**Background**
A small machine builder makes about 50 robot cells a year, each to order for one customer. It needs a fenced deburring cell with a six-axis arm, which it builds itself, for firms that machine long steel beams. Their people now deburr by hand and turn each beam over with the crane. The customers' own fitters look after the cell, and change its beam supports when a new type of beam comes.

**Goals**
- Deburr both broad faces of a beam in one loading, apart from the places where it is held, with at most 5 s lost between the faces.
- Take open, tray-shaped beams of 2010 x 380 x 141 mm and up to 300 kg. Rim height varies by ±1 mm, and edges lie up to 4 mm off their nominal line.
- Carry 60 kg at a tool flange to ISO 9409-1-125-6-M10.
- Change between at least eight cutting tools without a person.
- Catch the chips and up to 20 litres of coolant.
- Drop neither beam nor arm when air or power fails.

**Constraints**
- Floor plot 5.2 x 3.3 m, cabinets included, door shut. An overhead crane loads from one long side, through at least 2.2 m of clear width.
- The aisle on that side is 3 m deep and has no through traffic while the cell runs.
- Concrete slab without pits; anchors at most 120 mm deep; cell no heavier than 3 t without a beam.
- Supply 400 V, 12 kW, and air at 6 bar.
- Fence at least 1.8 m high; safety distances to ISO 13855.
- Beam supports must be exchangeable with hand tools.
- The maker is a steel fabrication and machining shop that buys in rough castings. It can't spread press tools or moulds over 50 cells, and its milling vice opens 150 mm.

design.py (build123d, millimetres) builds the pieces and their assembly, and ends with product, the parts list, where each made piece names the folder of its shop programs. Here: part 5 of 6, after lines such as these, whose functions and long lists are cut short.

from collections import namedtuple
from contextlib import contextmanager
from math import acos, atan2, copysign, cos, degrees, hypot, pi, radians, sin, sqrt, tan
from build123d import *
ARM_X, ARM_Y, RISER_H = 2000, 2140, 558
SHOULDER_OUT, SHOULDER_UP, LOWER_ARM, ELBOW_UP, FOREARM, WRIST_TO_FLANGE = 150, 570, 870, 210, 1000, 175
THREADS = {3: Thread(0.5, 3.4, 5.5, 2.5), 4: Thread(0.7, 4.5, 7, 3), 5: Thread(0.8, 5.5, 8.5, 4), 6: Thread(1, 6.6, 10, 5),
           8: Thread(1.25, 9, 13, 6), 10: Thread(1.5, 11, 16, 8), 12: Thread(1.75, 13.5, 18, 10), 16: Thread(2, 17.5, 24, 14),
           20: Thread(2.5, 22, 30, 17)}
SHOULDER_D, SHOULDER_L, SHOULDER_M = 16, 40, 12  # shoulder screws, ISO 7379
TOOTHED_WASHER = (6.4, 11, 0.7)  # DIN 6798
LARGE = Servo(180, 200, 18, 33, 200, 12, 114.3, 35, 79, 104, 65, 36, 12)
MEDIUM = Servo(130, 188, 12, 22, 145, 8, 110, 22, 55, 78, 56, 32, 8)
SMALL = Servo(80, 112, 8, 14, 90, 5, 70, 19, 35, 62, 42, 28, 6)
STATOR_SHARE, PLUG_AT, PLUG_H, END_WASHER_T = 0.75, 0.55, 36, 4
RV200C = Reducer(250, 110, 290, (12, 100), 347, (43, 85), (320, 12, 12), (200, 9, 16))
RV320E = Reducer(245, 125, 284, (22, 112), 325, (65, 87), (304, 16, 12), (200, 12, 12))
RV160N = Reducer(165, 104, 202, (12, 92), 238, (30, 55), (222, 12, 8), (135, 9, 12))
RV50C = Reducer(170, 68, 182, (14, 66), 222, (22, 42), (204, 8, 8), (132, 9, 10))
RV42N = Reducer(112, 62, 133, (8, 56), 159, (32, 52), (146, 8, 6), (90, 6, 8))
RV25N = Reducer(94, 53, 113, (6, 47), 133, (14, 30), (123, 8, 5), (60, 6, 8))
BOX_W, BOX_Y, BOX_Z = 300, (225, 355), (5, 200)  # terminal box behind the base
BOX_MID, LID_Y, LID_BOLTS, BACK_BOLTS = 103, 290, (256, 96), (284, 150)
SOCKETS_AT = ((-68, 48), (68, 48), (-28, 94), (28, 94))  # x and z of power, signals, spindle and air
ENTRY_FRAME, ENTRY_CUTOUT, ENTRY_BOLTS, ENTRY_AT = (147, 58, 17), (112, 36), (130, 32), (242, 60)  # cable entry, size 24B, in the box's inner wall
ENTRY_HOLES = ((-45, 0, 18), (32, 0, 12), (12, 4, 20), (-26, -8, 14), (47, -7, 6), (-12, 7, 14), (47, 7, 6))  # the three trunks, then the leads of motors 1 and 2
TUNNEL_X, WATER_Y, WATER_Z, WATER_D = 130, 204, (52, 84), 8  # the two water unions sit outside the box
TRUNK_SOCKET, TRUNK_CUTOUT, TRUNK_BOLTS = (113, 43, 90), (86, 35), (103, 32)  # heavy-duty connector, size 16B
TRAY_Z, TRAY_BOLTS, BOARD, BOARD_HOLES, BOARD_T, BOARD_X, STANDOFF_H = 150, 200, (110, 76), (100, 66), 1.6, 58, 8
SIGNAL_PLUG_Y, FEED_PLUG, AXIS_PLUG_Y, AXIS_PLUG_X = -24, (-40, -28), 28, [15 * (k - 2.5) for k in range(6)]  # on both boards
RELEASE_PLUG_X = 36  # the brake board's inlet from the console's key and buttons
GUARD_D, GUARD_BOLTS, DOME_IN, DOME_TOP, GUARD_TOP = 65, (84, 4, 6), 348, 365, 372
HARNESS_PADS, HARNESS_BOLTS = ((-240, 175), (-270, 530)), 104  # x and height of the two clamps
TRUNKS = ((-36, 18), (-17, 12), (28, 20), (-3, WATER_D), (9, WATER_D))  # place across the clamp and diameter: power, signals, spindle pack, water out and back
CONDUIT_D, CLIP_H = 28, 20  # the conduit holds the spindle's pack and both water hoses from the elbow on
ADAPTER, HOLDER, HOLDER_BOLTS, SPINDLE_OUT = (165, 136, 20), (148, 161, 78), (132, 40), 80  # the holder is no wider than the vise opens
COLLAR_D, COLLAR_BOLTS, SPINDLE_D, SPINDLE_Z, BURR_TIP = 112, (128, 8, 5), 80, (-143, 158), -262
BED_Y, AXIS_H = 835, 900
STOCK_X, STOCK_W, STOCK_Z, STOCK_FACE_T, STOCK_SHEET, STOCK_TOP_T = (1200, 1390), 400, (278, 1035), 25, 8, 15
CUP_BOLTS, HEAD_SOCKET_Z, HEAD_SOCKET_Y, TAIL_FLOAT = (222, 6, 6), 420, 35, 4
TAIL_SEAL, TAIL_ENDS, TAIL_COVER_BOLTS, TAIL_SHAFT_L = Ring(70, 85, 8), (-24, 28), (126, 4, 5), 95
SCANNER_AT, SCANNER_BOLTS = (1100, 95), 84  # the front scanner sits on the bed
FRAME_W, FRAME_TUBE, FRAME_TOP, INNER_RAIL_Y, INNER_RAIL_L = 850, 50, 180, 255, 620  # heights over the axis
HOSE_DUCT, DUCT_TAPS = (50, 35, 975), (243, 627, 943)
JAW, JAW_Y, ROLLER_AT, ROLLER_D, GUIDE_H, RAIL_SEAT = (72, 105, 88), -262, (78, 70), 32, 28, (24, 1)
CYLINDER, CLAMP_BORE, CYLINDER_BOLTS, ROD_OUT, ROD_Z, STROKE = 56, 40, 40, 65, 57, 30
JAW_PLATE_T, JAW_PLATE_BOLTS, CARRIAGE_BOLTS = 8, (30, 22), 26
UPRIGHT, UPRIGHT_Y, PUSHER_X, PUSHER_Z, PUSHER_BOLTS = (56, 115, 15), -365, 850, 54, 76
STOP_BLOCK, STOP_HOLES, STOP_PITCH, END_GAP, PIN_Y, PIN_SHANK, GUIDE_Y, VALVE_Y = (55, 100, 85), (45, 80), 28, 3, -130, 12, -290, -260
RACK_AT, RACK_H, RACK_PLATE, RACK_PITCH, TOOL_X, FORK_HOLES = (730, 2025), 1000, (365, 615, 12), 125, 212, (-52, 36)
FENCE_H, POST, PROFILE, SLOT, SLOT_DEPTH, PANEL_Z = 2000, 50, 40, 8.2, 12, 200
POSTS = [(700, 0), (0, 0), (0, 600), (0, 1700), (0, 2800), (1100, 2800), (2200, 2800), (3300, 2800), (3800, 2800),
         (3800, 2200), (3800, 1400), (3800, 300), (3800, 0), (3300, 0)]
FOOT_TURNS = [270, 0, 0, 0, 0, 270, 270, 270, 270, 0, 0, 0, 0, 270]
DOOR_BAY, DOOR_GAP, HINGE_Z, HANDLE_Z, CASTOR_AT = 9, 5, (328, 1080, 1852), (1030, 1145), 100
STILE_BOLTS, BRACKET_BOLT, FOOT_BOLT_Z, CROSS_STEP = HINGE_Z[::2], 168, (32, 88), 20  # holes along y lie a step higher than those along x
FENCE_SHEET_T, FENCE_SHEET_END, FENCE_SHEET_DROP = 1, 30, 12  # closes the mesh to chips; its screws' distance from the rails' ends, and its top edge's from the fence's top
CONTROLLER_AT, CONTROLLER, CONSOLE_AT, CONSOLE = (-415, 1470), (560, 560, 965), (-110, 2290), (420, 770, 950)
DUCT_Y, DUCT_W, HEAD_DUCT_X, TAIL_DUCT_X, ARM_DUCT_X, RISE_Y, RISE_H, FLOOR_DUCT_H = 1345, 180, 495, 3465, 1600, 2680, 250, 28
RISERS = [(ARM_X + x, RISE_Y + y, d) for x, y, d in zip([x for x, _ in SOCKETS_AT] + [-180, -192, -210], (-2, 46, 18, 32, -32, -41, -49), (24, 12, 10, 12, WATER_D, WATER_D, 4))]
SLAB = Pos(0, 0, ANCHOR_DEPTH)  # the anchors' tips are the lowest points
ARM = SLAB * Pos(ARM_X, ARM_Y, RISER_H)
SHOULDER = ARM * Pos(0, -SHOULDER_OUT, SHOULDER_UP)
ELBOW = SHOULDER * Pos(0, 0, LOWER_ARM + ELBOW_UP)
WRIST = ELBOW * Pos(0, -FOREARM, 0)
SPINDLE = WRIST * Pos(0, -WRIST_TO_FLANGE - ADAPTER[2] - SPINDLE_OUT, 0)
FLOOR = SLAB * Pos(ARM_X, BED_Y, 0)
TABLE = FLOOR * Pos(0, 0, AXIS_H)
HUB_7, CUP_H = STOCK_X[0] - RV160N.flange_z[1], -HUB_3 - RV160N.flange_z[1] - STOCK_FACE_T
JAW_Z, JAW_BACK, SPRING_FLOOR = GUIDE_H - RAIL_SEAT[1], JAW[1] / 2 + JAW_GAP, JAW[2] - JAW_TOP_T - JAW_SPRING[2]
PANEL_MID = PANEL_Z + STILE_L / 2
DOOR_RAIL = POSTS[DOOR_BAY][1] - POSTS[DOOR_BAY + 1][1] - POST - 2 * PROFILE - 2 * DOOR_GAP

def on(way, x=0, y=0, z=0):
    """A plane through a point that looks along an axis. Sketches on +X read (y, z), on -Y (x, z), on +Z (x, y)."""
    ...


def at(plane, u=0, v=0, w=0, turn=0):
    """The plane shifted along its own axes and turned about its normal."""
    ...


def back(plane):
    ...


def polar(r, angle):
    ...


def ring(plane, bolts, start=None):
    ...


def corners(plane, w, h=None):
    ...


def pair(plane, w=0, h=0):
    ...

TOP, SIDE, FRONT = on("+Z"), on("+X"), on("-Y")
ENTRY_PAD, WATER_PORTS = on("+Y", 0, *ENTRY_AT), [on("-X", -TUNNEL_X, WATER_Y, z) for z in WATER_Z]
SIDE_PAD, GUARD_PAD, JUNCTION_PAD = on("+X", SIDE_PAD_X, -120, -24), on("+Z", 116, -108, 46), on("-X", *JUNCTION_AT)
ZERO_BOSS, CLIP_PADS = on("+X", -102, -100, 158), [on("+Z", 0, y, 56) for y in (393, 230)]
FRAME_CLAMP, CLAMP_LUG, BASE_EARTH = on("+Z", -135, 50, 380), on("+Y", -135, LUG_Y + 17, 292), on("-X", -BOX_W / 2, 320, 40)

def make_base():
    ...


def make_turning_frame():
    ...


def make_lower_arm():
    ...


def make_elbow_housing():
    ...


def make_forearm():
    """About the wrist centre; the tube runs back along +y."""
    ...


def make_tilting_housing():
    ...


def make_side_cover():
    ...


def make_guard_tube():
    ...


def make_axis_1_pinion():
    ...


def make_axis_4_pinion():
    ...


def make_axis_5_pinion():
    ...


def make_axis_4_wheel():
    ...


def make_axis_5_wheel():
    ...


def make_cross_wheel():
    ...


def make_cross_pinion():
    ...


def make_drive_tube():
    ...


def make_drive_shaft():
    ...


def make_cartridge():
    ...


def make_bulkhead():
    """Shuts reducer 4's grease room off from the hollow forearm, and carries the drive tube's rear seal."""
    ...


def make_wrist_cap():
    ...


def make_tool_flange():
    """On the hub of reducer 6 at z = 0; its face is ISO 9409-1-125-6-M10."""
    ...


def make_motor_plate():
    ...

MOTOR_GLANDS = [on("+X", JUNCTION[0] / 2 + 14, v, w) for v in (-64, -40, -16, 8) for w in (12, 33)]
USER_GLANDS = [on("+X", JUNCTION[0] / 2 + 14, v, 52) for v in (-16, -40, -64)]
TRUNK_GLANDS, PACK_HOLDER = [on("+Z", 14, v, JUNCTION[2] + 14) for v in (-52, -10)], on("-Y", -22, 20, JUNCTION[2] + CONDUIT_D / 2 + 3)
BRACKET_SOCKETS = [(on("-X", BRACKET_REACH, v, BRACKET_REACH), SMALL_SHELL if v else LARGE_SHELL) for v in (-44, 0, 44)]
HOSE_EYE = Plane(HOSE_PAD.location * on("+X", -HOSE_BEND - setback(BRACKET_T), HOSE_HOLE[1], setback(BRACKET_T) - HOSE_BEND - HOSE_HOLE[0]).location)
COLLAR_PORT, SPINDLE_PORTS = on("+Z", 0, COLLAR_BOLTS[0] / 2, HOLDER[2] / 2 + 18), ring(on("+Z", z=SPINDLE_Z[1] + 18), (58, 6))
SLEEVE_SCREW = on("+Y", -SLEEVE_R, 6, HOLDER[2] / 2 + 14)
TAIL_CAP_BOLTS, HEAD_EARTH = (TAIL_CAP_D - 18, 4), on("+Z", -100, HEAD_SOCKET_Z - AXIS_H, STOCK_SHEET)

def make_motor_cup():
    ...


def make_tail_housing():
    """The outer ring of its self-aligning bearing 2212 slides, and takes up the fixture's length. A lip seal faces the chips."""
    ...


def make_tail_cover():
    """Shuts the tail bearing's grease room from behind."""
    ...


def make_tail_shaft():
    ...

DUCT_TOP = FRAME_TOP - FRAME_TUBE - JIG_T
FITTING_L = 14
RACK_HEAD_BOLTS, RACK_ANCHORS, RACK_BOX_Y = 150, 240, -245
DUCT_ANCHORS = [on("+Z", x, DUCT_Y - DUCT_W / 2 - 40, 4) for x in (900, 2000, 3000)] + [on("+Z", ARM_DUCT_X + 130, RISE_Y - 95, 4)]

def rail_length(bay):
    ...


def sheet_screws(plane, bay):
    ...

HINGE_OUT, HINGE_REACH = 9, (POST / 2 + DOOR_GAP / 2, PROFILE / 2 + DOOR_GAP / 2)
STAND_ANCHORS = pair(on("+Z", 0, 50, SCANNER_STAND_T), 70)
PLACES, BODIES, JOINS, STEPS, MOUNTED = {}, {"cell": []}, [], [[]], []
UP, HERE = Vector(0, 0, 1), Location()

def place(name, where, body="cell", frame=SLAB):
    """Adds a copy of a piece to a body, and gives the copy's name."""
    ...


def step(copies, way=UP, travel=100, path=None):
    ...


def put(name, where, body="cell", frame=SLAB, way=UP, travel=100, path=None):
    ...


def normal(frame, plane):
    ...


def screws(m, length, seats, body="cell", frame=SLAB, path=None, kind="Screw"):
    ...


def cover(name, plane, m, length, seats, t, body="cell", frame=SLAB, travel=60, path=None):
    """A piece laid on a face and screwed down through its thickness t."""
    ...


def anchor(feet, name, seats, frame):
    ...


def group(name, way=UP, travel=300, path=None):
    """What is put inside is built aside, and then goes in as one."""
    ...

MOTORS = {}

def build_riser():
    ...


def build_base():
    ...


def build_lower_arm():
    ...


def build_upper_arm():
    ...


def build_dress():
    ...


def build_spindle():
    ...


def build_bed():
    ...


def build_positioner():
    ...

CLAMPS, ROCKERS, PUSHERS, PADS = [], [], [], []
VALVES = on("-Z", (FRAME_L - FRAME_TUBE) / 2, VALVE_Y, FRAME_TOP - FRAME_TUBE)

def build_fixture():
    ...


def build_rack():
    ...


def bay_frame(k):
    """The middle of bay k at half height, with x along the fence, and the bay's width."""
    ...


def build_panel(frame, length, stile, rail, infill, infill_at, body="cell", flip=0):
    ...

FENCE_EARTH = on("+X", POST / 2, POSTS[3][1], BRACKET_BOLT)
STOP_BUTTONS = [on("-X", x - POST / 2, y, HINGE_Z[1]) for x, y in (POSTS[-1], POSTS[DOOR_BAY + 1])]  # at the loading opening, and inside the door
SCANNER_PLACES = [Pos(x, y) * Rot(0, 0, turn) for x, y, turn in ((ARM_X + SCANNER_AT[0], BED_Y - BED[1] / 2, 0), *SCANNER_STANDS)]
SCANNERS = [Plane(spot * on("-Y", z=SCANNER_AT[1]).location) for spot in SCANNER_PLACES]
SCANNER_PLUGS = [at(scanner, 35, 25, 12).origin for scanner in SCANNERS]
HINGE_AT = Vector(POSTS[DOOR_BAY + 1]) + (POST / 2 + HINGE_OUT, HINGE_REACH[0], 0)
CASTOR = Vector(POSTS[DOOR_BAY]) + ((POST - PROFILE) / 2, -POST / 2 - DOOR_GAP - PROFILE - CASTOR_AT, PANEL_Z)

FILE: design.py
def build_fence():
    for (x, y), turn in zip(POSTS, FOOT_TURNS):
        foot = SLAB * Pos(x, y) * Rot(0, 0, turn)
        anchor([put("Post foot", TOP, frame=foot)], "Fence anchor", corners(TOP.offset(4), 86), foot)
        put("Post", Pos(x, y, FENCE_H / 2 + 2), travel=150)
        screws(6, 30, [on("+X", POST / 2 + 4, 0, z + CROSS_STEP * bool(turn)) for z in FOOT_BOLT_Z], frame=foot)
    for k in range(len(POSTS) - 1):
        frame, bay = bay_frame(k)
        if k == DOOR_BAY:
            continue
        rise, sides = CROSS_STEP * (POSTS[k][0] == POSTS[k + 1][0]), [frame * Rot(0, 0, turn) * Pos((POST - bay) / 2, 0, -PANEL_MID) for turn in (0, 180)]
        for side in sides:
            put("Corner bracket", Pos(0, 0, PANEL_Z), frame=side, way=normal(side, SIDE), travel=50)
            screws(6, 25, [on("+X", 5, 0, BRACKET_BOLT + rise)], frame=side)
        with group(f"panel {k + 1}", UP, FENCE_H):
            build_panel(frame, rail_length(bay), "Stile", f"Rail {bay}", f"Mesh {bay}", HERE, flip=180 * bool(rise))
        for side in sides:
            screws(6, 50, [on("+X", PROFILE - SLOT_DEPTH, 0, z + rise) for z in STILE_BOLTS], frame=side, path=[normal(side, SIDE) * 63, normal(side, FRONT) * 60])
        inside = on("-Y", y=-PROFILE / 2)
        cover(f"Fence sheet {bay}", inside, 6, 25, sheet_screws(inside, bay), FENCE_SHEET_T, frame=frame, travel=30)
    frame, _ = bay_frame(DOOR_BAY)
    with group("door", "+X", 200):
        build_panel(frame * Pos(0, (POST - PROFILE) / 2), DOOR_RAIL, "Door stile", "Door rail", "Door sheet", FRONT.offset(-4).location, "door")
        step([place("Castor leg", Pos(CASTOR), "door"), place("Castor fork", Pos(CASTOR), "swivel"), place("Castor wheel", Pos(CASTOR + (0, -30, 40 - PANEL_Z)), "castor")], "-Z")
        screws(6, 30, pair(on("-Z", *(CASTOR - UP * 5)), 0, 76), "door")
        grip = on("+X", POSTS[DOOR_BAY][0] + POST / 2, POSTS[DOOR_BAY][1] - sum(HINGE_REACH), sum(HANDLE_Z) / 2)
        cover("Door handle", grip, 6, 30, pair(grip, 0, HANDLE_Z[1] - HANDLE_Z[0]), 6, "door")
        target = on("-X", grip.origin.X - PROFILE, grip.origin.Y, HINGE_Z[1])
        cover("Door target", target, 6, 25, [target], POST - PROFILE - 7, "door")
    for z in HINGE_Z:
        step([place("Hinge post leaf", Pos(HINGE_AT + UP * z)), place("Hinge door leaf", Pos(HINGE_AT + UP * z), "door")], "+X")
    for body, y in (("cell", -HINGE_REACH[0]), ("door", HINGE_REACH[1])):
        screws(6, 30, [on("+X", HINGE_AT.X - 4, HINGE_AT.Y + y, z) for z in HINGE_Z], body)
    switch = on("-X", POSTS[DOOR_BAY][0] - POST / 2, POSTS[DOOR_BAY][1], HINGE_Z[1])
    cover("Door switch", switch, 6, 30, [switch], 5)
    for x, y in (POSTS[0], POSTS[-1]):
        bar = on("+Y", x, y + POST / 2, (BRACKET_BOLT + STILE_BOLTS[1]) / 2 + CROSS_STEP)
        cover("Light curtain", bar, 6, 30, pair(bar, 0, STILE_BOLTS[1] - BRACKET_BOLT), 5)
    for button in STOP_BUTTONS:
        cover("Stop button", button, 6, 25, [button], 4)
    for stand in (SLAB * spot for spot in SCANNER_PLACES[1:]):
        anchor([put("Scanner stand", TOP, frame=stand)], "Fence anchor", STAND_ANCHORS, stand)
    for scanner in SCANNERS:
        cover("Area scanner", scanner, 6, 12, pair(scanner, SCANNER_BOLTS), 5)


def build_earthing():
    """Arm, positioner and fence each have an earth screw of their own."""
    put("Earth lug", FENCE_EARTH, way=FENCE_EARTH.z_dir)
    for face, length, frame in ((BASE_EARTH, 8, ARM), (HEAD_EARTH, 8, PLACES["Head back"][0]), (FENCE_EARTH.offset(4), 25, SLAB)):
        cover("Toothed washer", face, 6, length, [face], TOOTHED_WASHER[2], frame=frame)


def build_cabinets():
    doors = [place("Controller door", Pos(*CONTROLLER_AT) * Rot(0, 0, turn) * Pos(CONTROLLER[0] / 2 - 20, 0)) for turn in (0, 180)]
    MOUNTED.extend([step([place("Controller", Pos(*CONTROLLER_AT))] + doors)[0], put("Console", Pos(*CONSOLE_AT))])


def build_ducts():
    anchor([put("Floor duct", TOP)], "Fence anchor", DUCT_ANCHORS, SLAB)


# ---------------------------------------------------------------- cables
def spots(body, frame, *points):
    return [(body, (frame * Pos(*p)).position) for p in points]


def flowing(d, points, finish="black rubber"):
    """A cable in free curves through (body, point) pairs; at each it follows the circle through its neighbours."""
    chords = [Vector()] + [(b - a) / (b - a).length ** 2 for (_, a), (_, b) in zip(points, points[1:])] + [Vector()]
    return {"d": d, "finish": finish, "through": [[body, list(p), list((a + b).normalized())] for (body, p), a, b in zip(points, chords, chords[1:])]}


def clipped(d, points, finish="black rubber"):
    """A cable in straight runs with round corners."""
    through = []
    for k, ((body, a), (next_body, b)) in enumerate(zip(points, points[1:])):
        way = (b - a).normalized()
        through += [[body, list(a + way * 3.5 * d * (k > 0)), list(way)], [next_body, list(b - way * 3.5 * d * (k < len(points) - 2)), list(way)]]
    return {"d": d, "finish": finish, "through": through}


def plug(axis, encoder):
    motor = MOTORS[axis]
    s = motor["size"]
    v, w = (s.cap / 2 + PLUG_H / 2, s.length + s.cap_l - 16) if encoder else (s.frame / 2 + PLUG_H, PLUG_AT * s.length)
    return spots(motor["body"], motor["plane"].location, (0, v + 32, w), (0, v, w))


def up_guard_tube(x, y):
    bend = [(x, y + 74 + u, 122 + v) for u, v in (polar(74, -angle) for angle in (90, 120, 150, 180))]
    return spots("cell", ARM, *bend, *[(x, y, z) for z in (135, GUARD_TOP - 90, GUARD_TOP)])


def through_base(start, hole, tube):
    """From a point in the terminal box through a grommet of the entry frame and the tunnel, and up the guard tube."""
    x, z = hole[0], ENTRY_AT[1] + hole[1]
    return spots("cell", ARM, start, *[(x, ENTRY_AT[0] + w, z) for w in (ENTRY_FRAME[2], 0, -17)]) + up_guard_tube(*tube)


def gland(plane, *out):
    return spots("elbow", ELBOW * JUNCTION_PAD.location * plane.location, *[(0, 0, w) for w in out])


def conduit():
    """From the elbow to the spindle. One free loop of 1.1 m winds round the forearm for axis 4, another round the wrist for axes 5 and 6."""
    way = gland(PACK_HOLDER, -30, -10, 10, 24)
    way += spots("elbow", ELBOW, (-204, -188, 98), (-285, -207, 138), (-388, -172, 66), (-412, -84, -50), (-448, -80, -186), (-412, -222, -212), (-372, -262, -104), (-290, -264, -26))
    way += spots("forearm", WRIST * HOSE_EYE.location, *[(0, 0, w) for w in (40, 12, -6, -18)])
    way += spots("forearm", WRIST, (-220, 532, 14), (-60, 512, 82), (-32, 482, 70), *[(0, saddle.origin.Y + v, saddle.origin.Z + CLIP_H) for saddle in CLIP_PADS for v in (14, 6, -6, -14)])
    way += spots("forearm", WRIST, (-32, 142, 82), (-142, 120, 66), (-260, 170, -40)) + spots("wrist", WRIST, (-330, 70, -110), (-290, -60, -20), (-210, -150, 160))
    return way + spots("float", SPINDLE, (-140, 66, 256), PACK_SPLIT)


PACK_START, PACK_SPLIT = (10, 280, 66), (-62, 30, 266)  # where the pack's lead and hoses come together, and where they part again


def arm_cables():
    cables, inlet = [], BOX_Y[1] - 12
    for k, ((u, d), tube) in enumerate(zip(TRUNKS, ((-6, -18), (-21, -4), (-10, 14), (-8, -3), (2, -3)))):
        if k < 3:
            way = through_base((SOCKETS_AT[k][0] * 0.8, inlet, SOCKETS_AT[k][1]) if k < 2 else PACK_START, ENTRY_HOLES[k], tube)
        else:
            way = spots("cell", ARM, *[(x, y, WATER_Z[k - 3]) for x, y in ((20 - TUNNEL_X, WATER_Y), (26 - TUNNEL_X, WATER_Y), (-78, 192), (-66, 150))]) + up_guard_tube(*tube)
        way += spots("frame", ARM, (-58, 30 + u, 408)) + spots("frame", ARM * FRAME_CLAMP.location, *[(x, u, 18) for x in (28, 16, -16, -28)])
        way += spots("frame", ARM, (-226, 50 + 0.7 * u, 388 + 0.7 * u), (-285, -10 + 0.4 * u, 400 + 0.9 * u), (-305, -110 + 0.7 * u, 485 + 0.7 * u))
        way += spots("lower arm", SHOULDER, (-292, u, 10), *[(x - 18, u, z + w) for x, z in HARNESS_PADS for w in (-70, -16, 16, 70)], (-302, u, 740), (-318 - u, u - 12, LOWER_ARM - 10))
        if k < 2:
            way += spots("elbow", ELBOW, (-300 - 10 * k, u - 75, -70 - 20 * k), (-275, -130, 60 - 42 * k)) + gland(TRUNK_GLANDS[k], 30, 0)
        else:
            way += spots("elbow", ELBOW, (-298 - u / 2, u - 108, -160), (-240 - u / 3, -168, -122)) + gland(PACK_HOLDER, -44, -30)
        cables.append(flowing(d, way, "black rubber" if k < 3 else "blue plastic"))
    cables.append(flowing(CONDUIT_D, conduit()))
    for x, z in SOCKETS_AT[2:]:
        cables.append(flowing(10, spots("cell", ARM, (x, inlet, z), (0.7 * x + 2, 315, z - 10), PACK_START)))
    cables.append(flowing(10, spots("float", SPINDLE, PACK_SPLIT, (-14, 7, 238), (0, 0, 192), (0, 0, SPINDLE_Z[1] + 16))))
    for port, d in zip(SPINDLE_PORTS + [COLLAR_PORT], (4, 4, 4, WATER_D, WATER_D, 4, 4)):
        x, y, z = port.origin
        way = spots("float", SPINDLE, PACK_SPLIT, (x - 8, y + 4, 228)) + spots("flange" if port is COLLAR_PORT else "float", SPINDLE, (x, y, z + 18), (x, y, z))
        cables.append(flowing(d, way, "blue plastic" if d == WATER_D else "black rubber"))
    for hole, (axis, encoder, u, tube, way) in zip(ENTRY_HOLES[3:], (
            (1, False, 30, (9, 18), [(1, 29, 404), (-20, 78, 446), (-20, 150, 432), (-4, 250, 465), (55, 290, 535)]),
            (1, True, 0, (9, 6), [(-4, 20, 425), (-28, 150, 470), (0, 210, 620), (60, 225, 690)]),
            (2, False, 32, (21, 2), [(56, -12, 416), (121, -32, 394), (142, -64, 392)]),
            (2, True, 12, (14, -14), [(45, -26, 416), (130, -26, 410), (220, -45, 410), (288, -90, 440)]))):
        x, z = SOCKETS_AT[encoder]
        cables.append(flowing(hole[2], through_base((x + u, inlet, z + hole[1]), hole, tube) + spots("frame", ARM, *way) + plug(axis, encoder)))
    for mouth, (axis, encoder, way) in zip(MOTOR_GLANDS, (
            (4, False, [(-100, -5, 88)]), (4, True, [(-125, 30, 88), (-75, 90, 84)]),
            (5, False, [(-100, 60, 50), (-30, 150, 10), (80, 165, -50), (175, 125, -80), (198, 55, -84)]),
            (5, True, [(-115, 60, 60), (-30, 140, 26), (70, 145, -40), (152, 128, -66)]),
            (3, False, [(-102, 60, 32), (-45, 165, -8), (30, 200, -110), (92, 178, -192)]),
            (3, True, [(-122, 62, 34), (-56, 176, -18), (40, 212, -130), (150, 195, -200), (220, 135, -210)]),
            (6, False, [(-136, -8, 10)]), (6, True, [(-148, 30, 14), (-122, 86, 4)]))):
        cables.append(flowing(6 if encoder else 8, gland(mouth, 0, 36) + spots("elbow", ELBOW, *way) + plug(axis, encoder)))
    for k, (mouth, (socket, _)) in enumerate(zip(USER_GLANDS, BRACKET_SOCKETS)):  # the user's signals
        x, y, z = (SIDE_PAD.location * socket.offset(-16).location).position
        way = [(-140, 70, 44 + 6 * k), (-30, 180, 6 * k), (95, 180, z / 2), (x, 100, z), (x, y + 60, z), (x, y, z)]
        cables.append(flowing(4, gland(mouth, 0, 36) + spots("elbow", ELBOW, *way)))
    for (socket_x, socket_z), x in zip(SOCKETS_AT, (-BOARD_X, BOARD_X)):  # brake and encoder cores branch off to their boards
        for d, u, v in [(4, x, SIGNAL_PLUG_Y), (2, x + FEED_PLUG[0], FEED_PLUG[1])] + [(4, x + RELEASE_PLUG_X, SIGNAL_PLUG_Y)] * (x < 0):
            way = [(socket_x, inlet, socket_z + 13), (u, 285, 100), (u, 246, 125), (u, 241, TRAY_Z), (u, 254, 167), (u, LID_Y + v, TRAY_Z + 14)]
            cables.append(flowing(d, spots("cell", ARM, *way)))
        for u in (x + offset for offset in AXIS_PLUG_X):  # and go back into the harness, axis by axis
            way = [(u, LID_Y + AXIS_PLUG_Y, TRAY_Z + 14), (u, 308, 182), (u, 258, 183), (u, 241, 160), (u, 243, 126), (u, 270, 100), (0.7 * socket_x, 295, socket_z + 10)]
            cables.append(flowing(2, spots("cell", ARM, *way)))
    return cables + [flowing(3, spots("cell", PLACES["Encoder battery"][-1], (0, 0, 0), (0, 0, TRAY_Z + 11 - BOX_Z[1])))]


def fixture_hoses():
    """Lines run from the valve island through the duct, and tee off to each cylinder; the last port's line is the switches' bus."""
    cables, floor = [], DUCT_TOP - HOSE_DUCT[1]
    for units, s, z, valves in ((CLAMPS[:4], -1, floor + 11, (-2, -2, 2)), (CLAMPS[4:], 1, floor + 17, (-1, -1, 2)), (PUSHERS, 1, floor + 23, (0, 0, 1, 2))):
        taps = [unit["tap"] * (1 if unit["plane"].origin.X > ARM_X else -1) for unit in units]
        for k, (port, valve) in enumerate(zip(units[0]["ports"], valves)):
            finish, mouth = ("black rubber", port.offset(5)) if valve == 2 else ("blue plastic", port.offset(FITTING_L))
            aside = 5 * k - 7
            lane, outlet, cross = INNER_RAIL_Y - aside, VALVE_Y + 19 * valve + 5 * (k % 2) - 2, HOSE_DUCT[2] - 35 + aside
            way = [(VALVES.origin.X - 35, outlet), (VALVES.origin.X - 51, outlet), (HOSE_DUCT[2] + 10, -lane)] + [(cross, -lane), (cross, lane)] * (s > 0) + [(min(taps) + aside, s * lane)]
            cables.append(clipped(4, spots("fixture", TABLE, *[(x, y, z) for x, y in way]), finish))
            for unit, tap in zip(units, taps):
                end, u, out = (unit["plane"].location * mouth.location).position - TABLE.position, tap + aside, s * (INNER_RAIL_Y + 55)
                start = spots("fixture", TABLE, (u, s * lane, z), (u, out, z), (u, out, FRAME_TOP + 40))
                cables.append(clipped(4, start + spots(unit["body"], TABLE, (u, end.Y, end.Z), end), finish))
    return cables + [clipped(d, spots("fixture", TABLE, (HUB_7 + TAIL_SHAFT_L - 14, 0, z), (x, 0, z), (x, VALVE_Y, z), (x, VALVE_Y, 60)), finish)
                     for d, x, z, finish in ((8, 1075, 2.5, "blue plastic"), (4, 1066, -4, "black rubber"))]


def floor_cables():
    """From under the controller along the main duct, each in its own lane; then from x on through a branch to its end."""
    black, blue, green = "black rubber", "blue plastic", "#7fb22a plastic"
    fence, right, union, rear, head = POSTS[DOOR_BAY][0] - 34, POSTS[-1][0], ARM_X + HUB_7 + TAIL_SHAFT_L + 64, BED_Y + 240, ARM_X - STOCK_X[1] - 8
    (front_stop, door_stop), scan = [at(p, 0, 14, 2).origin for p in STOP_BUTTONS], SCANNER_PLUGS[0]
    arm_earth, head_earth = ((SLAB.inverse() * frame * face.offset(2).location).position - UP * 6 for face, frame in ((BASE_EARTH, ARM), (HEAD_EARTH, PLACES["Head back"][0])))
    first = DUCT_Y - DUCT_W / 2 + 4
    lines = [(5, black, fence - 40, [(fence - 40, first - 60, 216), (fence, first - 120, 216), (fence, 36, 216), (right + 12, 36, 216)]),
             (5, black, fence - 30, [(fence - 30, first - 60, 208), (fence, first - 120, 208), (fence, 36, 208), (right + 150, 36, 208), (right + 100, 42, 150),
                                     (right - 32, 42, 150), (right - 32, 0, 150), (right - 29, 0, front_stop.Z)]),
             (5, black, fence, [(fence, first + 14, 232), (fence, door_stop.Y, 232), (door_stop.X - 2, door_stop.Y, door_stop.Z)])]
    lines.append((4, black, TAIL_DUCT_X - 18, [(TAIL_DUCT_X - 18, y, z) for y, z in ((rear, 2), (rear, scan.Z), (scan.Y, scan.Z))] + [scan]))
    lines += [(d, finish, x, [(x, rear, d / 2), (x, rear, z), (x, BED_Y, z), (union, BED_Y, z)]) for d, finish, x, z in ((4, black, TAIL_DUCT_X, AXIS_H - 5), (8, blue, TAIL_DUCT_X + 12, AXIS_H + 2))]
    lines += [(d, black, x, [(x, y, d / 2), (x, y, HEAD_SOCKET_Z), (head, y, HEAD_SOCKET_Z)]) for d, x, y in ((10, HEAD_DUCT_X - 14, BED_Y - HEAD_SOCKET_Y), (6, HEAD_DUCT_X, BED_Y + HEAD_SOCKET_Y))]
    lines += [(4, green, HEAD_DUCT_X + 14, [(HEAD_DUCT_X + 14, 905, 2), (HEAD_DUCT_X + 14, 905, head_earth.Z - 14), head_earth])]
    for d, finish, u in ((5, black, 0), (6, blue, 20)):
        way = [(u, -225, d / 2), (u, -170, 20), (u, -54, 20), (u, -54, RACK_H - 60), (u, RACK_BOX_Y + 60, RACK_H - 60)]
        lines.append((d, finish, RACK_AT[0] + u, [Vector(RACK_AT) + p for p in way]))
    for (x, y, d), (_, z), out in zip(RISERS, SOCKETS_AT, (TRUNK_SOCKET[2], TRUNK_SOCKET[2], 8, 18)):
        lane = ARM_DUCT_X + RISE_Y - y
        lines.append((d, black, lane, [(lane, y, d / 2), (x, y, d / 2), (x, y, RISER_H + z), (x, ARM_Y + BOX_Y[1] + 4 + out, RISER_H + z)]))
    for (x, y, d), port in zip(RISERS[4:], WATER_PORTS[::-1]):
        lane, end = ARM_DUCT_X + RISE_Y - y, port.offset(16).origin + (ARM_X, ARM_Y, RISER_H)
        lines.append((d, blue, lane, [(lane, y, d / 2), (x, y, d / 2), (x, y, end.Z), (x, end.Y, end.Z), end]))
    x, y, d = RISERS[-1]
    lane = ARM_DUCT_X + RISE_Y - y
    lines.append((d, green, lane, [(lane, y, 2), (x, y, 2), (x, y, RISE_H + 60), (arm_earth.X - 50, y - 100, arm_earth.Z - 14), arm_earth - (50, 0, 14), arm_earth]))
    cables, start, y = [], CONTROLLER_AT[0] + 160, first
    for d, finish, x, way in lines:
        cables.append(clipped(d, spots("cell", SLAB, (start, y + d / 2, 80), (start, y + d / 2, d / 2), (x, y + d / 2, d / 2), *way), finish))
        y += d + 1
    return cables


def cell_cables():
    inlet, z, (x, y) = 16 - STOCK_X[1], HEAD_SOCKET_Z, CONTROLLER_AT
    cables = [flowing(8, spots("cell", FLOOR, (inlet, -HEAD_SOCKET_Y, z), (-1330, -HEAD_SOCKET_Y, 424), (-1295, -20, 520), (-1355, 0, 700)) + plug(7, False)),
              flowing(6, spots("cell", FLOOR, (inlet, HEAD_SOCKET_Y, z), (-1330, HEAD_SOCKET_Y, 424), (-1290, 38, 540), (-1330, 45, 760), (-1390, 42, 800), (-1465, 14, 790)) + plug(7, True)),
              flowing(3, spots("cell", PLACES["Encoder battery"][0], (0, 0, 0), (0, 0, -30)) + spots("cell", FLOOR, (-1290, 38, 540)))]
    left, (wide, lock), deep = POSTS[0][0], POSTS[DOOR_BAY], POSTS[4][1]
    for z, start in ((212, [(left - 12, 36, 212), (34, 36, 212)]),
                     (224, [(wide - 34, lock, HINGE_Z[1] - 44), (wide - 34, lock, 224), (wide - 34, deep - 34, 224), (34, deep - 34, 224)])):
        cables.append(clipped(5, spots("cell", SLAB, *start, (34, CONSOLE_AT[1], z), (34, CONSOLE_AT[1], z - 60), (*CONSOLE_AT, z - 60))))
    _, near, far = SCANNER_PLUGS
    for v, way in ((CONSOLE_AT[1] - 20, [near, near + (0, 30), (34, near.Y + 30, near.Z), (34, near.Y + 30, 206)]),
                   (CONSOLE_AT[1] + 20, [far, far + (30, 0), (far.X + 30, deep - 34, far.Z), (far.X + 30, deep - 34, 206), (34, deep - 34, 206)])):
        cables.append(clipped(4, spots("cell", SLAB, *way, (34, v, 206), (34, v, 165), (CONSOLE_AT[0], v, 165))))
    lug = FENCE_EARTH.offset(2).origin - UP * 6
    cables.append(clipped(4, spots("cell", SLAB, (x + 160, y + 120, 80), (x + 160, y + 120, 2), (70, y + 120, 2), (70, lug.Y, 2), (70, lug.Y, lug.Z - 14), lug), "#7fb22a plastic"))
    cables.append(clipped(16, spots("cell", SLAB, (x - 150, y, 0), (x - 150, y, 80))))  # the mains come up from a floor duct
    for d, z, finish in ((16, 160, "black rubber"), (CONDUIT_D, 200, "blue plastic")):  # the console's leads, air and water join the floor cables at the controller
        cables.append(clipped(d, spots("cell", SLAB, (x + 100, y + CONTROLLER[1] / 2, z), (x + 100, CONSOLE_AT[1] - CONSOLE[1] / 2, z)), finish))
    return cables + fixture_hoses() + floor_cables()


# ---------------------------------------------------------------- motion
def hinge(name, on_body, moves, frame, plane, **more):
    where = Plane(frame * plane.location)
    return {"name": name, "type": "hinge", "on": on_body, "moves": moves, "at": list(where.origin), "axis": list(where.z_dir), **more}


def slide(unit, way, travel):
    return {"name": unit["body"], "type": "slide", "on": "fixture", "moves": unit["body"], "at": list(unit["plane"].origin), "axis": list(unit["plane"].z_dir * way), "range": [0, travel]}


def geared(follows, drive, ratio, first, second, **more):
    return {"follows": follows, "drive": drive, "ratio": ratio, "between": [first, second], **more}


def drive(joint, axis, rated, peak, speed, **more):
    return {"joint": joint, "by": [MOTORS[axis]["stator"], MOTORS[axis]["rotor"]], "rated": rated, "peak": peak, "speed": speed, "brake": True, **more}


def reach(x, y, z):
    """The axes' angles that bring the upright burr's tip to a point, given from the middle of the positioner's axis."""
    tip = (TABLE * Pos(x, y, z)).position - ARM.position
    out = hypot(tip.X, tip.Y) - SHOULDER_OUT - WRIST_TO_FLANGE - ADAPTER[2] - SPINDLE_OUT
    up, upper = tip.Z - BURR_TIP - SHOULDER_UP, hypot(FOREARM, ELBOW_UP)
    span = hypot(out, up)
    shoulder = degrees(atan2(out, up) - acos((LOWER_ARM ** 2 + span ** 2 - upper ** 2) / (2 * LOWER_ARM * span)))
    elbow = 90 + degrees(atan2(ELBOW_UP, FOREARM) - acos((LOWER_ARM ** 2 + upper ** 2 - span ** 2) / (2 * LOWER_ARM * upper)))
    return {f"axis {k + 1}": round(a, 1) for k, a in enumerate((degrees(atan2(tip.X, -tip.Y)), shoulder, elbow, 0, -shoulder - elbow, 0))}


def build_cell():
    for build in (build_bed, build_ducts, build_positioner, build_fixture, build_riser, build_base, build_lower_arm, build_upper_arm, build_dress,
                  build_spindle, build_rack, build_fence, build_earthing, build_cabinets):
        build()


def copies(name, piece):
    return [Compound.cast(piece.wrapped.Moved(where.wrapped)) for where in PLACES[name]]


# ---------------------------------------------------------------- materials and bought units
IRON, STEEL, SHEET_STEEL, GEAR_STEEL = "ductile iron", "mild steel S235", "steel DC01", "case-hardening steel 16MnCr5"
ALUMINIUM, CAST_ALUMINIUM, EXTRUSION = "aluminium 6061-T6", "aluminium A356", "aluminium 6063-T6"
ORANGE, RED, YELLOW, WHITE, DARK = "#ee7a3c paint", "#e01414 paint", "#c8c82e paint", "#e4e2e4 paint", "#4c4c4c paint"
MOSS, PALE_BLUE, GRAPHITE, SLOT_RED = "#38603e paint", "#6ab4bc paint", "#3c3a40 paint", "#5a1216 paint"
LARGE_MOTOR = "AC servo motor 180, 400 V 4.4 kW, 28 Nm at 20 A (71 peak), 4500 rpm top, with 24 V brake and absolute encoder"
MEDIUM_MOTOR = "AC servo motor 130, 400 V 2.5 kW, 12 Nm at 8.6 A (36 peak), 4500 rpm top, with 24 V brake and absolute encoder"
SMALL_MOTOR = "AC servo motor 80, 400 V 1 kW, 3.2 Nm at 3.2 A (9.6 peak), 6000 rpm top, with 24 V brake and absolute encoder"
SPINDLE_UNIT = "water-cooled electric spindle motor 80, 380 V 2.2 kW, 24000 rpm, ISO 20 tool change"
COLLAR_UNIT, COUPLING_UNIT = "pneumatic radial compliance collar for an 80 spindle, 6 mm float", "backlash-free plug-in jaw coupling 19 x 12, 17 Nm"
CONTROLLER_UNIT = "robot controller cabinet, seven servo drives (2 x 20, 2 x 9, 3 x 3.2 A) with safe stop, safe brake output and safety-rated zone and speed limits, adjustable power limit, safety relay, lockable main switch and 25 A fuses, 400 V 12 kW"


def made(folder, material, finish, **more):
    return dict(folder=folder, material=material, finish=finish, **more)


def bought(name, finish, grams, **more):
    return dict(bought=name, finish=finish, grams=grams, **more)


def thread(male, m, plane, length):
    return {"male": male, "d": m, "pitch": THREADS[m].pitch, "from": list(plane.origin), "to": list(plane.offset(-length).origin)}


def stud(m, length):
    return [thread(True, m, TOP, length)]


def tapped_holes(places, m, depth):
    return [thread(False, m, plane, depth) for plane in places]


def end_thread(s):
    return tapped_holes([on("-Z", z=-s.shaft_l)], s.end_m, 2.5 * s.end_m)


def ordered(kind, r):
    """A reducer's order text, with the sizes of its two mating faces."""
    hub, case = (f"{count} x M{m} on {circle}" for circle, count, m in (r.hub_bolts, r.case_bolts))
    return f"{kind}; flanges to order: {r.length} long, hub {r.hub} with {hub}, case {r.case} with {case}"


def hub_threads(r):
    return tapped_holes(ring(back(TOP), r.hub_bolts), r.hub_bolts[2], 2.5 * r.hub_bolts[2])


UNIT_200C = ordered("hollow cycloidal reducer, size 200C, 34.86:1, 1960 Nm", RV200C)
UNIT_320E = ordered("cycloidal reducer, size 320E, 141:1, 3136 Nm", RV320E)
UNIT_160N = ordered("cycloidal reducer, size 160N, sealed, 125.21:1, 1600 Nm", RV160N)
UNIT_50C = ordered("hollow cycloidal reducer, size 50C, 32.54:1, 490 Nm, tilting moment 1764 Nm", RV50C)
UNIT_42N = ordered("cycloidal reducer, size 42N, with input shaft, 41:1, 412 Nm", RV42N)
UNIT_25N = ordered("cycloidal reducer, size 25N, with input shaft, sealed, 81:1, 245 Nm", RV25N)

PIECES = {
    "Base": made("base", IRON, ORANGE),
    "Turning frame": made("turning_frame", IRON, ORANGE),
    "Lower arm": made("lower_arm", IRON, ORANGE),
    "Elbow housing": made("elbow_housing", CAST_ALUMINIUM, ORANGE),
    "Forearm": made("forearm", CAST_ALUMINIUM, ORANGE),
    "Tilting housing": made("tilting_housing", CAST_ALUMINIUM, ORANGE),
    "Side cover": made("side_cover", CAST_ALUMINIUM, ORANGE),
    "Motor plate": made("motor_plate", ALUMINIUM, ORANGE),
    "Wrist cap": made("wrist_cap", ALUMINIUM, ORANGE),
    "Tool flange": made("tool_flange", "steel C45", ORANGE),
    "Guard tube": made("guard_tube", "steel C45", "blackened steel"),
    "Cartridge": made("cartridge", "steel C45", "blackened steel"),
    "Bulkhead": made("bulkhead", ALUMINIUM, "aluminium"),
    "Tail housing": made("tail_housing", "steel C45", "blackened steel"),
    "Tail cover": made("tail_cover", "steel C45", "blackened steel"),
    "Tail shaft": made("tail_shaft", "steel C45", "blackened steel"),
    "Motor cup": made("motor_cup", ALUMINIUM, "aluminium"),
    "Axis 1 pinion": made("axis_1_pinion", GEAR_STEEL, "steel"),
    "Axis 4 pinion": made("axis_4_pinion", GEAR_STEEL, "steel"),
    "Axis 5 pinion": made("axis_5_pinion", GEAR_STEEL, "steel"),
    "Axis 4 wheel": made("axis_4_wheel", GEAR_STEEL, "steel"),
    "Axis 5 wheel": made("axis_5_wheel", GEAR_STEEL, "steel"),
    "Cross wheel": made("cross_wheel", GEAR_STEEL, "steel"),
    "Cross pinion": made("cross_pinion", GEAR_STEEL, "steel"),
    "Drive tube": made("drive_tube", "alloy steel 42CrMo4", "steel"),
    "Drive shaft": made("drive_shaft", "alloy steel 42CrMo4", "steel"),
    "Cross shaft": made("cross_shaft", "alloy steel 42CrMo4", "steel"),
    "Shoulder cover": made("shoulder_cover", SHEET_STEEL, ORANGE),
    "Elbow cover": made("elbow_cover", SHEET_STEEL, ORANGE),
    "Box lid": made("box_lid", SHEET_STEEL, ORANGE),
    "Harness guard": made("harness_guard", SHEET_STEEL, ORANGE),
    "Socket plate": made("socket_plate", STEEL, ORANGE),
    "Stop bar": made("stop_bar", STEEL, ORANGE),
    "Stop dog": made("stop_dog", "steel C45", "blackened steel"),
    "Bearing retainer": made("bearing_retainer", SHEET_STEEL, "blackened steel"),
    "Connector bracket": made("connector_bracket", STEEL, ORANGE),
    "Harness bracket": made("harness_bracket", STEEL, ORANGE),
    "Motor guard": made("motor_guard", STEEL, ORANGE),
    "Hose guide": made("hose_guide", STEEL, ORANGE),
    "Hose saddle": made("hose_saddle", STEEL, ORANGE),
    "Hose bracket": made("hose_bracket", STEEL, ORANGE),
    "Board tray": made("board_tray", SHEET_STEEL, "zinc steel"),
    "Brake board": made("brake_board", "FR4", "green plastic"),
    "Encoder board": made("encoder_board", "FR4", "green plastic"),
    "Adapter plate": made("adapter_plate", ALUMINIUM, "aluminium"),
    "Jaw": made("jaw", ALUMINIUM, "aluminium"),
    "Jaw slide": made("jaw_slide", ALUMINIUM, "aluminium"),
    "Jaw plate": made("jaw_plate", STEEL, "zinc steel"),
    "Stop block": made("stop_block", "alloy steel 42CrMo4", "steel"),
    "Rack plate": made("rack_plate", ALUMINIUM, "aluminium"),
    "Spindle holder": made("spindle_holder", ALUMINIUM, "#26262a paint"),
    "Riser foot": made("riser_foot", STEEL, DARK),
    "Riser column": made("riser_column", STEEL, DARK),
    "Riser gusset": made("riser_gusset", STEEL, DARK),
    "Riser top": made("riser_top", STEEL, DARK),
    "Riser pad": made("riser_pad", STEEL, DARK),
    "Bed side": made("bed_side", STEEL, DARK),
    "Bed rib": made("bed_rib", STEEL, DARK),
    "Fork tube": made("fork_tube", STEEL, DARK),
    "Bed deck": made("bed_deck", STEEL, DARK),

    "Bed foot": made("bed_foot", STEEL, WHITE),
    "Pedestal": made("pedestal", STEEL, WHITE),
    "Pedestal cap": made("pedestal_cap", STEEL, WHITE),
    "Stock foot": made("stock_foot", STEEL, WHITE),
    "Stock shim": made("stock_shim", SHEET_STEEL, "zinc steel"),
    "Faceplate": made("faceplate", STEEL, WHITE),
    "Hanger": made("hanger", STEEL, WHITE),
    "Hanger pad": made("hanger_pad", STEEL, WHITE),
    "Hanger gusset": made("hanger_gusset", STEEL, WHITE),
    "Shelf": made("shelf", STEEL, WHITE),
    "Frame side": made("frame_side", STEEL, WHITE),
    "Frame end": made("frame_end", STEEL, WHITE),
    "Inner rail": made("inner_rail", STEEL, WHITE),
    "Middle rail": made("middle_rail", STEEL, WHITE),
    "Frame stub": made("frame_stub", STEEL, WHITE),
    "Frame strap": made("frame_strap", STEEL, WHITE),
    "Station pad": made("station_pad", STEEL, WHITE),
    "Stand foot": made("stand_foot", STEEL, WHITE),
    "Stand shim": made("stand_shim", SHEET_STEEL, "zinc steel"),
    "Stand column": made("stand_column", STEEL, WHITE),
    "Stand gusset": made("stand_gusset", STEEL, WHITE),
    "Short table": made("short_table", STEEL, WHITE),
    "Long table": made("long_table", STEEL, WHITE),
    "Upright": made("upright", STEEL, WHITE),
    "Pusher plate": made("pusher_plate", STEEL, WHITE),
    "Stock face": made("stock_face", STEEL, RED),
    "Head back": made("head_back", STEEL, RED),
    "Tail back": made("tail_back", STEEL, RED),
    "Stock front": made("stock_front", STEEL, RED),
    "Stock rear": made("stock_rear", STEEL, RED),
    "Stock top": made("stock_top", STEEL, RED),
    "Hood": made("hood", SHEET_STEEL, RED),
    "Hood side": made("hood_side", SHEET_STEEL, RED),
    "Side hatch": made("side_hatch", SHEET_STEEL, YELLOW),
    "Tail hatch": made("tail_hatch", SHEET_STEEL, YELLOW),
    "Pan guide": made("pan_guide", STEEL, YELLOW),
    "Tail cap": made("tail_cap", SHEET_STEEL, WHITE),
    "Trough side": made("trough_side", SHEET_STEEL, "#14b43a paint"),
    "Trough front": made("trough_front", SHEET_STEEL, "#14b43a paint"),
    "Chip guard": made("chip_guard", SHEET_STEEL, "#14b43a paint"),
    "Trough end": made("trough_end", SHEET_STEEL, "#14b43a paint"),
    "Trough packer": made("trough_packer", SHEET_STEEL, "zinc steel"),
    "Liquid trough": made("liquid_trough", SHEET_STEEL, PALE_BLUE),
    "Pan end": made("pan_end", SHEET_STEEL, PALE_BLUE),
    "Chip screen": made("chip_screen", SHEET_STEEL, "zinc steel"),
    "Drain socket": made("drain_socket", STEEL, PALE_BLUE),
    "Rack foot": made("rack_foot", STEEL, MOSS),
    "Rack column": made("rack_column", STEEL, MOSS),
    "Rack head": made("rack_head", STEEL, MOSS),
    "Tool fork": made("tool_fork", "acetal (POM)", "white plastic"),
    "Post": made("post", EXTRUSION, GRAPHITE, inside=SLOT_RED),
    "Stile": made("stile", EXTRUSION, GRAPHITE, inside=SLOT_RED),
    "Door stile": made("door_stile", EXTRUSION, GRAPHITE, inside=SLOT_RED),
    "Door rail": made("door_rail", EXTRUSION, GRAPHITE, inside=SLOT_RED),
    "Rail 300": made("rail_300", EXTRUSION, GRAPHITE, inside=SLOT_RED),
    "Rail 500": made("rail_500", EXTRUSION, GRAPHITE, inside=SLOT_RED),
    "Rail 600": made("rail_600", EXTRUSION, GRAPHITE, inside=SLOT_RED),
    "Rail 700": made("rail_700", EXTRUSION, GRAPHITE, inside=SLOT_RED),
    "Rail 1100": made("rail_1100", EXTRUSION, GRAPHITE, inside=SLOT_RED),
    "Door sheet": made("door_sheet", "ABS", "#404040 plastic"),
    "Fence sheet 300": made("fence_sheet_300", ALUMINIUM, "aluminium"),
    "Fence sheet 500": made("fence_sheet_500", ALUMINIUM, "aluminium"),
    "Fence sheet 600": made("fence_sheet_600", ALUMINIUM, "aluminium"),
    "Fence sheet 700": made("fence_sheet_700", ALUMINIUM, "aluminium"),
    "Fence sheet 1100": made("fence_sheet_1100", ALUMINIUM, "aluminium"),
    "Scanner stand": made("scanner_stand", STEEL, GRAPHITE),
    "Mesh 300": bought("welded wire mesh 40 x 40 x 4 with twin edge wires, for a 300 bay", "#33330f paint", 730, material="steel"),
    "Mesh 500": bought("welded wire mesh 40 x 40 x 4 with twin edge wires, for a 500 bay", "#33330f paint", 1550, material="steel"),
    "Mesh 600": bought("welded wire mesh 40 x 40 x 4 with twin edge wires, for a 600 bay", "#33330f paint", 1960, material="steel"),
    "Mesh 700": bought("welded wire mesh 40 x 40 x 4 with twin edge wires, for a 700 bay", "#33330f paint", 2370, material="steel"),
    "Mesh 1100": bought("welded wire mesh 40 x 40 x 4 with twin edge wires, for a 1100 bay", "#33330f paint", 4010, material="steel"),
    "Large motor stator": bought(LARGE_MOTOR, ORANGE, 14300),
    "Large motor rotor": bought(LARGE_MOTOR, "steel", 5500, threads=end_thread(LARGE)),
    "Large motor brake": bought(LARGE_MOTOR, ORANGE, 2400),
    "Large motor encoder": bought(LARGE_MOTOR, ORANGE, 600),
    "Large motor ball cage": bought(LARGE_MOTOR, "steel", 200),
    "Medium motor stator": bought(MEDIUM_MOTOR, ORANGE, 7140),
    "Medium motor rotor": bought(MEDIUM_MOTOR, "steel", 2600, threads=end_thread(MEDIUM)),
    "Medium motor brake": bought(MEDIUM_MOTOR, ORANGE, 1300),
    "Medium motor encoder": bought(MEDIUM_MOTOR, ORANGE, 400),
    "Medium motor ball cage": bought(MEDIUM_MOTOR, "steel", 60),
    "Small motor stator": bought(SMALL_MOTOR, ORANGE, 1970),
    "Small motor rotor": bought(SMALL_MOTOR, "steel", 750, threads=end_thread(SMALL)),
    "Small motor brake": bought(SMALL_MOTOR, ORANGE, 450),
    "Small motor encoder": bought(SMALL_MOTOR, ORANGE, 200),
    "Small motor ball cage": bought(SMALL_MOTOR, "steel", 30),
    "Large end washer": bought("shaft end washer 13.5 x 42 x 4", "steel", 39),
    "Small end washer": bought("shaft end washer 6.6 x 26 x 4", "steel", 16),
    "Reducer 200C case": bought(UNIT_200C, ORANGE, 24000),
    "Reducer 200C hub": bought(UNIT_200C, "steel", 28000, threads=hub_threads(RV200C)),
    "Reducer 320E case": bought(UNIT_320E, ORANGE, 19000),
    "Reducer 320E hub": bought(UNIT_320E, "steel", 24300, threads=hub_threads(RV320E)),
    "Reducer 160N case": bought(UNIT_160N, ORANGE, 9500),
    "Reducer 160N hub": bought(UNIT_160N, "steel", 12200, threads=hub_threads(RV160N)),
    "Reducer 50C case": bought(UNIT_50C, ORANGE, 3400),
    "Reducer 50C hub": bought(UNIT_50C, "steel", 10400, threads=hub_threads(RV50C)),
    "Reducer 42N case": bought(UNIT_42N, ORANGE, 2600),
    "Reducer 42N hub": bought(UNIT_42N, "steel", 3400),
    "Reducer 25N case": bought(UNIT_25N, ORANGE, 1700),
    "Reducer 25N hub": bought(UNIT_25N, "steel", 2000, threads=hub_threads(RV25N)),
    "Reducer 200C centre gear": bought(UNIT_200C, "steel", 5500),
    "Reducer 320E input gear": bought(UNIT_320E, "steel", 1000),
    "Reducer 160N input gear": bought(UNIT_160N, "steel", 370),
    "Reducer 50C centre tube": bought(UNIT_50C, "steel", 1400),
    "Reducer 42N input shaft": bought(UNIT_42N, "steel", 350),
    "Reducer 25N input shaft": bought(UNIT_25N, "steel", 60),
    "Mitre gear 30": bought("stock mitre bevel gear, module 2, 30 teeth, hardened", "steel", 170),
    "Mitre gear 20": bought("stock mitre bevel gear, module 1.5, 20 teeth, hardened", "steel", 30),
    "Coupling": bought(COUPLING_UNIT, "aluminium", 70),
    "Coupling hub": bought(COUPLING_UNIT, "aluminium", 62),
    "Coupling spider": bought(COUPLING_UNIT, "red plastic", 6, material="TPU"),
    "Key": bought("parallel key DIN 6885 A 4x4x10", "steel", 1),
    "Long key": bought("parallel key DIN 6885 A 4x4x16", "steel", 2),
    "Tube key": bought("parallel key DIN 6885-3 A 8x5x14", "steel", 4),
    "Bearing 6906 inner": bought("deep-groove ball bearing 6906-2RS, 30 x 47 x 9", "steel", 16),
    "Bearing 6906 outer": bought("deep-groove ball bearing 6906-2RS, 30 x 47 x 9", "steel", 32),
    "Bearing 6806 inner": bought("deep-groove ball bearing 6806-2RS, 30 x 42 x 7", "steel", 9),
    "Bearing 6806 outer": bought("deep-groove ball bearing 6806-2RS, 30 x 42 x 7", "steel", 17),
    "Bearing 6701 inner": bought("deep-groove ball bearing 6701-2RS, 12 x 18 x 4", "steel", 1),
    "Bearing 6701 outer": bought("deep-groove ball bearing 6701-2RS, 12 x 18 x 4", "steel", 2),
    "Bearing 6801 inner": bought("deep-groove ball bearing 6801-2RS, 12 x 21 x 5", "steel", 2),
    "Bearing 6801 outer": bought("deep-groove ball bearing 6801-2RS, 12 x 21 x 5", "steel", 4),
    "Bearing 6901 inner": bought("deep-groove ball bearing 6901-2RS, 12 x 24 x 6", "steel", 4),
    "Bearing 6901 outer": bought("deep-groove ball bearing 6901-2RS, 12 x 24 x 6", "steel", 8),
    "Bearing 6812 inner": bought("deep-groove ball bearing 6812, 60 x 78 x 10", "steel", 35),
    "Bearing 6812 outer": bought("deep-groove ball bearing 6812, 60 x 78 x 10", "steel", 70),
    "Bearing 2212 inner": bought("self-aligning ball bearing 2212, 60 x 110 x 28", "steel", 600),
    "Bearing 2212 outer": bought("self-aligning ball bearing 2212, 60 x 110 x 28", "steel", 480),
    "Bearing 6816 inner": bought("deep-groove ball bearing 6816, 80 x 100 x 10", "steel", 50),
    "Bearing 6816 outer": bought("deep-groove ball bearing 6816, 80 x 100 x 10", "steel", 100),
    "Bearing 6910 inner": bought("deep-groove ball bearing 6910, 50 x 72 x 12", "steel", 45),
    "Bearing 6910 outer": bought("deep-groove ball bearing 6910, 50 x 72 x 12", "steel", 85),
    "Bearing 6201 inner": {"bought": "BEARING 6201"},
    "Bearing 6201 outer": {"bought": "BEARING 6201"},
    "Bearing damper": bought("rubber damping ring for an 18 x 4 bearing in a 20 bore", "black rubber", 1, material="rubber NBR"),
    "Mitre spacer": bought("ground spacer ring 12 x 15 x 10", "steel", 5),
    "Gear spacer": bought("ground spacer ring 12 x 15 x 4", "steel", 2),
    "Pinion spacer": bought("ground spacer ring 50 x 56 x 9", "steel", 34),
    "Wheel shim": bought("shim ring 30 x 33 x 1", "steel", 1),
    "Shaft shim": bought("shim ring 12 x 14.5 x 1", "steel", 0.4),
    "Guard tube seal": bought("radial shaft lip seal 65 x 80 x 8", "black rubber", 25, material="rubber NBR"),
    "Wrist seal": bought("radial shaft lip seal with dust lip 60 x 72 x 8", "black rubber", 18, material="rubber NBR"),
    "Tail seal": bought("radial shaft lip seal with dust lip 70 x 85 x 8", "black rubber", 26, material="rubber NBR"),
    "Tube seal": bought("radial shaft lip seal 32 x 42 x 6", "black rubber", 7, material="rubber FKM"),
    "End cap": bought("sealing end cap VK 52 x 7", "black rubber", 20, material="rubber NBR"),
    "Hose grommet": bought("rubber grommet 28 x 36 for 5 mm sheet", "black rubber", 3, material="rubber NBR"),
    "Cap grommet": bought("rubber grommet 14 x 22 for 3 mm sheet", "black rubber", 3, material="rubber NBR"),
    "Washer M6": {"bought": "ISO7089 M6"},
    "Washer M8": {"bought": "ISO7089 M8"},
    "Washer M20": {"bought": "ISO7089 M20"},
    "Grease plug": {"bought": "ISO4026 M6x6"},
    "Clinch nut": {"bought": "CLINCH M4"},
    "Shoulder buffer": bought("polyurethane stop buffer 40 x 15, 95 Shore A, with M8 stud", "black rubber", 40, material="TPU", threads=stud(8, 10)),
    "Elbow buffer": bought("polyurethane stop buffer 30 x 15, 95 Shore A, with M8 stud", "black rubber", 25, material="TPU", threads=stud(8, 10)),
    "Socket": bought("keyed circular panel socket, shell 22, 500 V 35 A", ORANGE, 70),
    "Signal socket": bought("keyed circular panel socket, shell 14, 12 poles, 60 V 3 A", ORANGE, 35),
    "Trunk socket": bought("heavy-duty modular connector size 16B with hood, pin inserts, code 1, 500 V 70 A", "aluminium", 560),
    "Signal trunk socket": bought("heavy-duty connector size 16B with hood, 72-pole socket insert, code 2, 250 V 10 A", "aluminium", 500),
    "Media coupling": bought("keyed four-way bulkhead coupling for air, 10 bar", "aluminium", 110),
    "Entry frame": bought("split cable entry frame size 24B with gasket and seven grommets, IP66", "black plastic", 150, material="PA6-GF30"),
    "Water union": bought("push-in bulkhead union M16 for 8 x 6 hose, 10 bar", "brass", 35, threads=stud(16, 12)),
    "Encoder battery": bought("encoder battery box with lithium cell ER26500, 3.6 V 8.5 Ah", ORANGE, 95),
    "Box vent": bought("snap-in pressure vent for a 16 hole", ORANGE, 20, material="PP"),
    "Standoff": {"bought": "STANDOFF M3x8"},
    "Harness clamp": bought("five-way cable clamp block 18 / 12 / 8 / 8 / 20", "black plastic", 110, material="PP"),
    "Junction box": bought("terminal box 80 x 116 x 62, IP67, with 13 cable glands and a conduit holder", ORANGE, 750),
    "Hose clip": bought("conduit holder 28", "black plastic", 18, material="PP"),
    "Shoulder screw": bought("shoulder screw ISO 7379 16 x 40, M12", "blackened steel", 115, threads=[thread(True, SHOULDER_M, TOP.offset(-SHOULDER_L), 1.5 * SHOULDER_M)]),
    "Flange dowel": {"bought": "ISO2338 10x20"},
    "Plate dowel": {"bought": "ISO2338 6x20"},
    "Stock dowel": {"bought": "ISO2338 12x40"},
    "Short pilot pin": {"bought": "ISO2338 12x32"},
    "Long pilot pin": {"bought": "ISO2338 12x50"},
    "Roller pin": {"bought": "ISO2338 12x70"},
    "Pivot pin": {"bought": "ISO2338 10x70"},
    "Locating pin": bought("hardened locating pin 16 x 20 with bullet nose, shank 12 g6, tapped M6", "steel", 30, threads=tapped_holes([on("-Z", z=1)], 6, 15)),
    "Floating collar": bought(COLLAR_UNIT, "steel", 1400),
    "Floating sleeve": bought(COLLAR_UNIT, "steel", 800, threads=tapped_holes([SLEEVE_SCREW.offset(-7)], 4, 12)),
    "Spindle body": bought(SPINDLE_UNIT, "#77757c paint", 5200),
    "Spindle shaft": bought(SPINDLE_UNIT, "steel", 1800),
    "Burr tool": bought("ISO 20 tool holder with 12 mm carbide burr", "blackened steel", 280),
    "Brush tool": bought("ISO 20 tool holder with 92 mm wheel brush", "steel", 380),
    "Riser anchor": bought("wedge anchor M16 x 150 with nut and washer", "zinc steel", 290),
    "Floor anchor": bought("wedge anchor M16 x 140 with nut and washer", "zinc steel", 275),
    "Fence anchor": bought("wedge anchor M10 with nut and washer", "#8a1414 paint", 65),
    "Eye bolt": bought("eye bolt DIN 580 M12", "zinc steel", 180, threads=stud(12, 20)),
    "Air union stem": bought("rotary air union M16, 10 bar, with 24 V slip ring", "steel", 80, threads=stud(16, 14)),
    "Air union body": bought("rotary air union M16, 10 bar, with 24 V slip ring", "aluminium", 200),
    "Roller": bought("hardened steel pressure roller 32 x 35 with PTFE-lined bore 12", "steel", 190),
    "Jaw spring": bought("die spring ISO 10243 20 x 64, medium load, 32.3 N/mm", "blue paint", 45, material="spring steel"),
    "Pivot bush": bought("PTFE-lined bronze plain bearing bush 10 x 12 x 15", "bronze", 4, material="bronze"),
    "Guide rail": bought("linear guide size 15, rail 140", "steel", 230),
    "Guide carriage": bought("linear guide size 15, rail 140", "steel", 180, threads=tapped_holes(corners(TOP.offset(GUIDE_H), CARRIAGE_BOLTS), 4, 7)),
    "Clamp cylinder": bought("compact air cylinder with end lock and reed switches, bore 40, stroke 30", "aluminium", 560, threads=tapped_holes(corners(TOP.offset(JAW_BACK), CYLINDER_BOLTS), 6, 14)),
    "Clamp rod": bought("compact air cylinder with end lock and reed switches, bore 40, stroke 30", "steel", 230, threads=tapped_holes([TOP.offset(JAW_Y - UPRIGHT_Y)], 10, 18)),
    "Pusher cylinder": bought("air cylinder with rod lock and reed switches, bore 63, stroke 30", "aluminium", 2100, threads=tapped_holes(corners(back(TOP), PUSHER_BOLTS), 8, 18)),
    "Pusher rod": bought("air cylinder with rod lock and reed switches, bore 63, stroke 30", "steel", 750),
    "Valve block": bought("solenoid valve island, four bistable 5/2 valves, check valve, pressure switch and input module, 24 V 1 W", "aluminium", 750),
    "Hose duct": bought("steel cable trunking 50 x 35, with two tees, cut to length", WHITE, 5800, material="steel"),
    "Beam": bought("workpiece: segmented beam", "#62b4dc paint", 196000, material="steel", prop=True),
    "Drain valve": bought("ball valve DN15, M20", "stainless steel", 330, threads=stud(20, 14)),
    "Drain lever": bought("ball valve DN15, M20", "blue paint", 70),
    "Rack box": bought("tool presence sensor and blow-off unit, 24 V", MOSS, 1400, threads=tapped_holes(pair(TOP, 72), 8, 16)),
    "Foam pad": bought("self-adhesive EPDM foam strip 8 x 4.5 x 100", "black rubber", 1, material="foam"),
    "Toothed washer": bought("toothed lock washer DIN 6798 A 6.4", "zinc steel", 0.3),
    "Earth lug": bought("earth terminal for slotted profile, M6", "brass", 8),
    "Post foot": bought("floor foot for 50 slotted profile", WHITE, 950),
    "Corner bracket": bought("corner bracket for 40 slotted profile", "#157a1e paint", 45),
    "Hinge post leaf": bought("profile door hinge 60", GRAPHITE, 70),
    "Hinge door leaf": bought("profile door hinge 60", GRAPHITE, 55),
    "Door handle": bought("bow handle, 115 centres", "aluminium", 110),
    "Castor leg": bought("swivel castor 80 with leg", GRAPHITE, 350),
    "Castor fork": bought("swivel castor 80 with leg", "zinc steel", 300),
    "Castor wheel": bought("swivel castor 80 with leg", "#8f93a8 plastic", 110),
    "Light curtain": bought("safety light curtain 1650, type 4, 24 V 5 W", GRAPHITE, 1000),
    "Area scanner": bought("safety laser scanner, 275 degrees, 5.5 m field, 24 V 5 W", GRAPHITE, 700),
    "Stop button": bought("emergency stop button in a housing for slotted profile, two channels, 24 V", "red plastic", 130),
    "Floor duct": bought("tread-proof steel floor duct with tees and upright, cut to length", "zinc steel", 29000, material="steel"),
    "Door switch": bought("coded safety door switch with 500 N holding magnet, two channels, 24 V", "black plastic", 450),
    "Door target": bought("coded armature plate for a holding magnet", "steel", 180),
    "Controller": bought(CONTROLLER_UNIT, "#363636 paint", 110000),
    "Controller door": bought(CONTROLLER_UNIT, "#c8461a paint", 8000),
    "Console": bought("operator console with spindle inverter and 3 bar water cooler, 6 bar air unit with valves, keyed brake release with its own supply, pendant and emergency stop, 400 V", "#b9b0c0 paint", 75000),
}

if __name__ == "__main__":
    build_cell()
    assembly = Compound(children=[
        *copies("Base", make_base()),  # Base
        *copies("Turning frame", make_turning_frame()),  # Turning frame
        *copies("Lower arm", make_lower_arm()),  # Lower arm
        *copies("Elbow housing", make_elbow_housing()),  # Elbow housing
        *copies("Forearm", make_forearm()),  # Forearm
        *copies("Tilting housing", make_tilting_housing()),  # Tilting housing
        *copies("Side cover", make_side_cover()),  # Side cover
        *copies("Motor plate", make_motor_plate()),  # Motor plate
        *copies("Wrist cap", make_wrist_cap()),  # Wrist cap
        *copies("Tool flange", make_tool_flange()),  # Tool flange
        *copies("Guard tube", make_guard_tube()),  # Guard tube
        *copies("Cartridge", make_cartridge()),  # Cartridge
        *copies("Bulkhead", make_bulkhead()),  # Bulkhead
        *copies("Tail housing", make_tail_housing()),  # Tail housing
        *copies("Tail cover", make_tail_cover()),  # Tail cover
        *copies("Tail shaft", make_tail_shaft()),  # Tail shaft
        *copies("Motor cup", make_motor_cup()),  # Motor cup
        *copies("Axis 1 pinion", make_axis_1_pinion()),  # Axis 1 pinion
        *copies("Axis 4 pinion", make_axis_4_pinion()),  # Axis 4 pinion
        *copies("Axis 5 pinion", make_axis_5_pinion()),  # Axis 5 pinion
        *copies("Axis 4 wheel", make_axis_4_wheel()),  # Axis 4 wheel
        *copies("Axis 5 wheel", make_axis_5_wheel()),  # Axis 5 wheel
        *copies("Cross wheel", make_cross_wheel()),  # Cross wheel
        *copies("Cross pinion", make_cross_pinion()),  # Cross pinion
        *copies("Drive tube", make_drive_tube()),  # Drive tube
        *copies("Drive shaft", make_drive_shaft()),  # Drive shaft
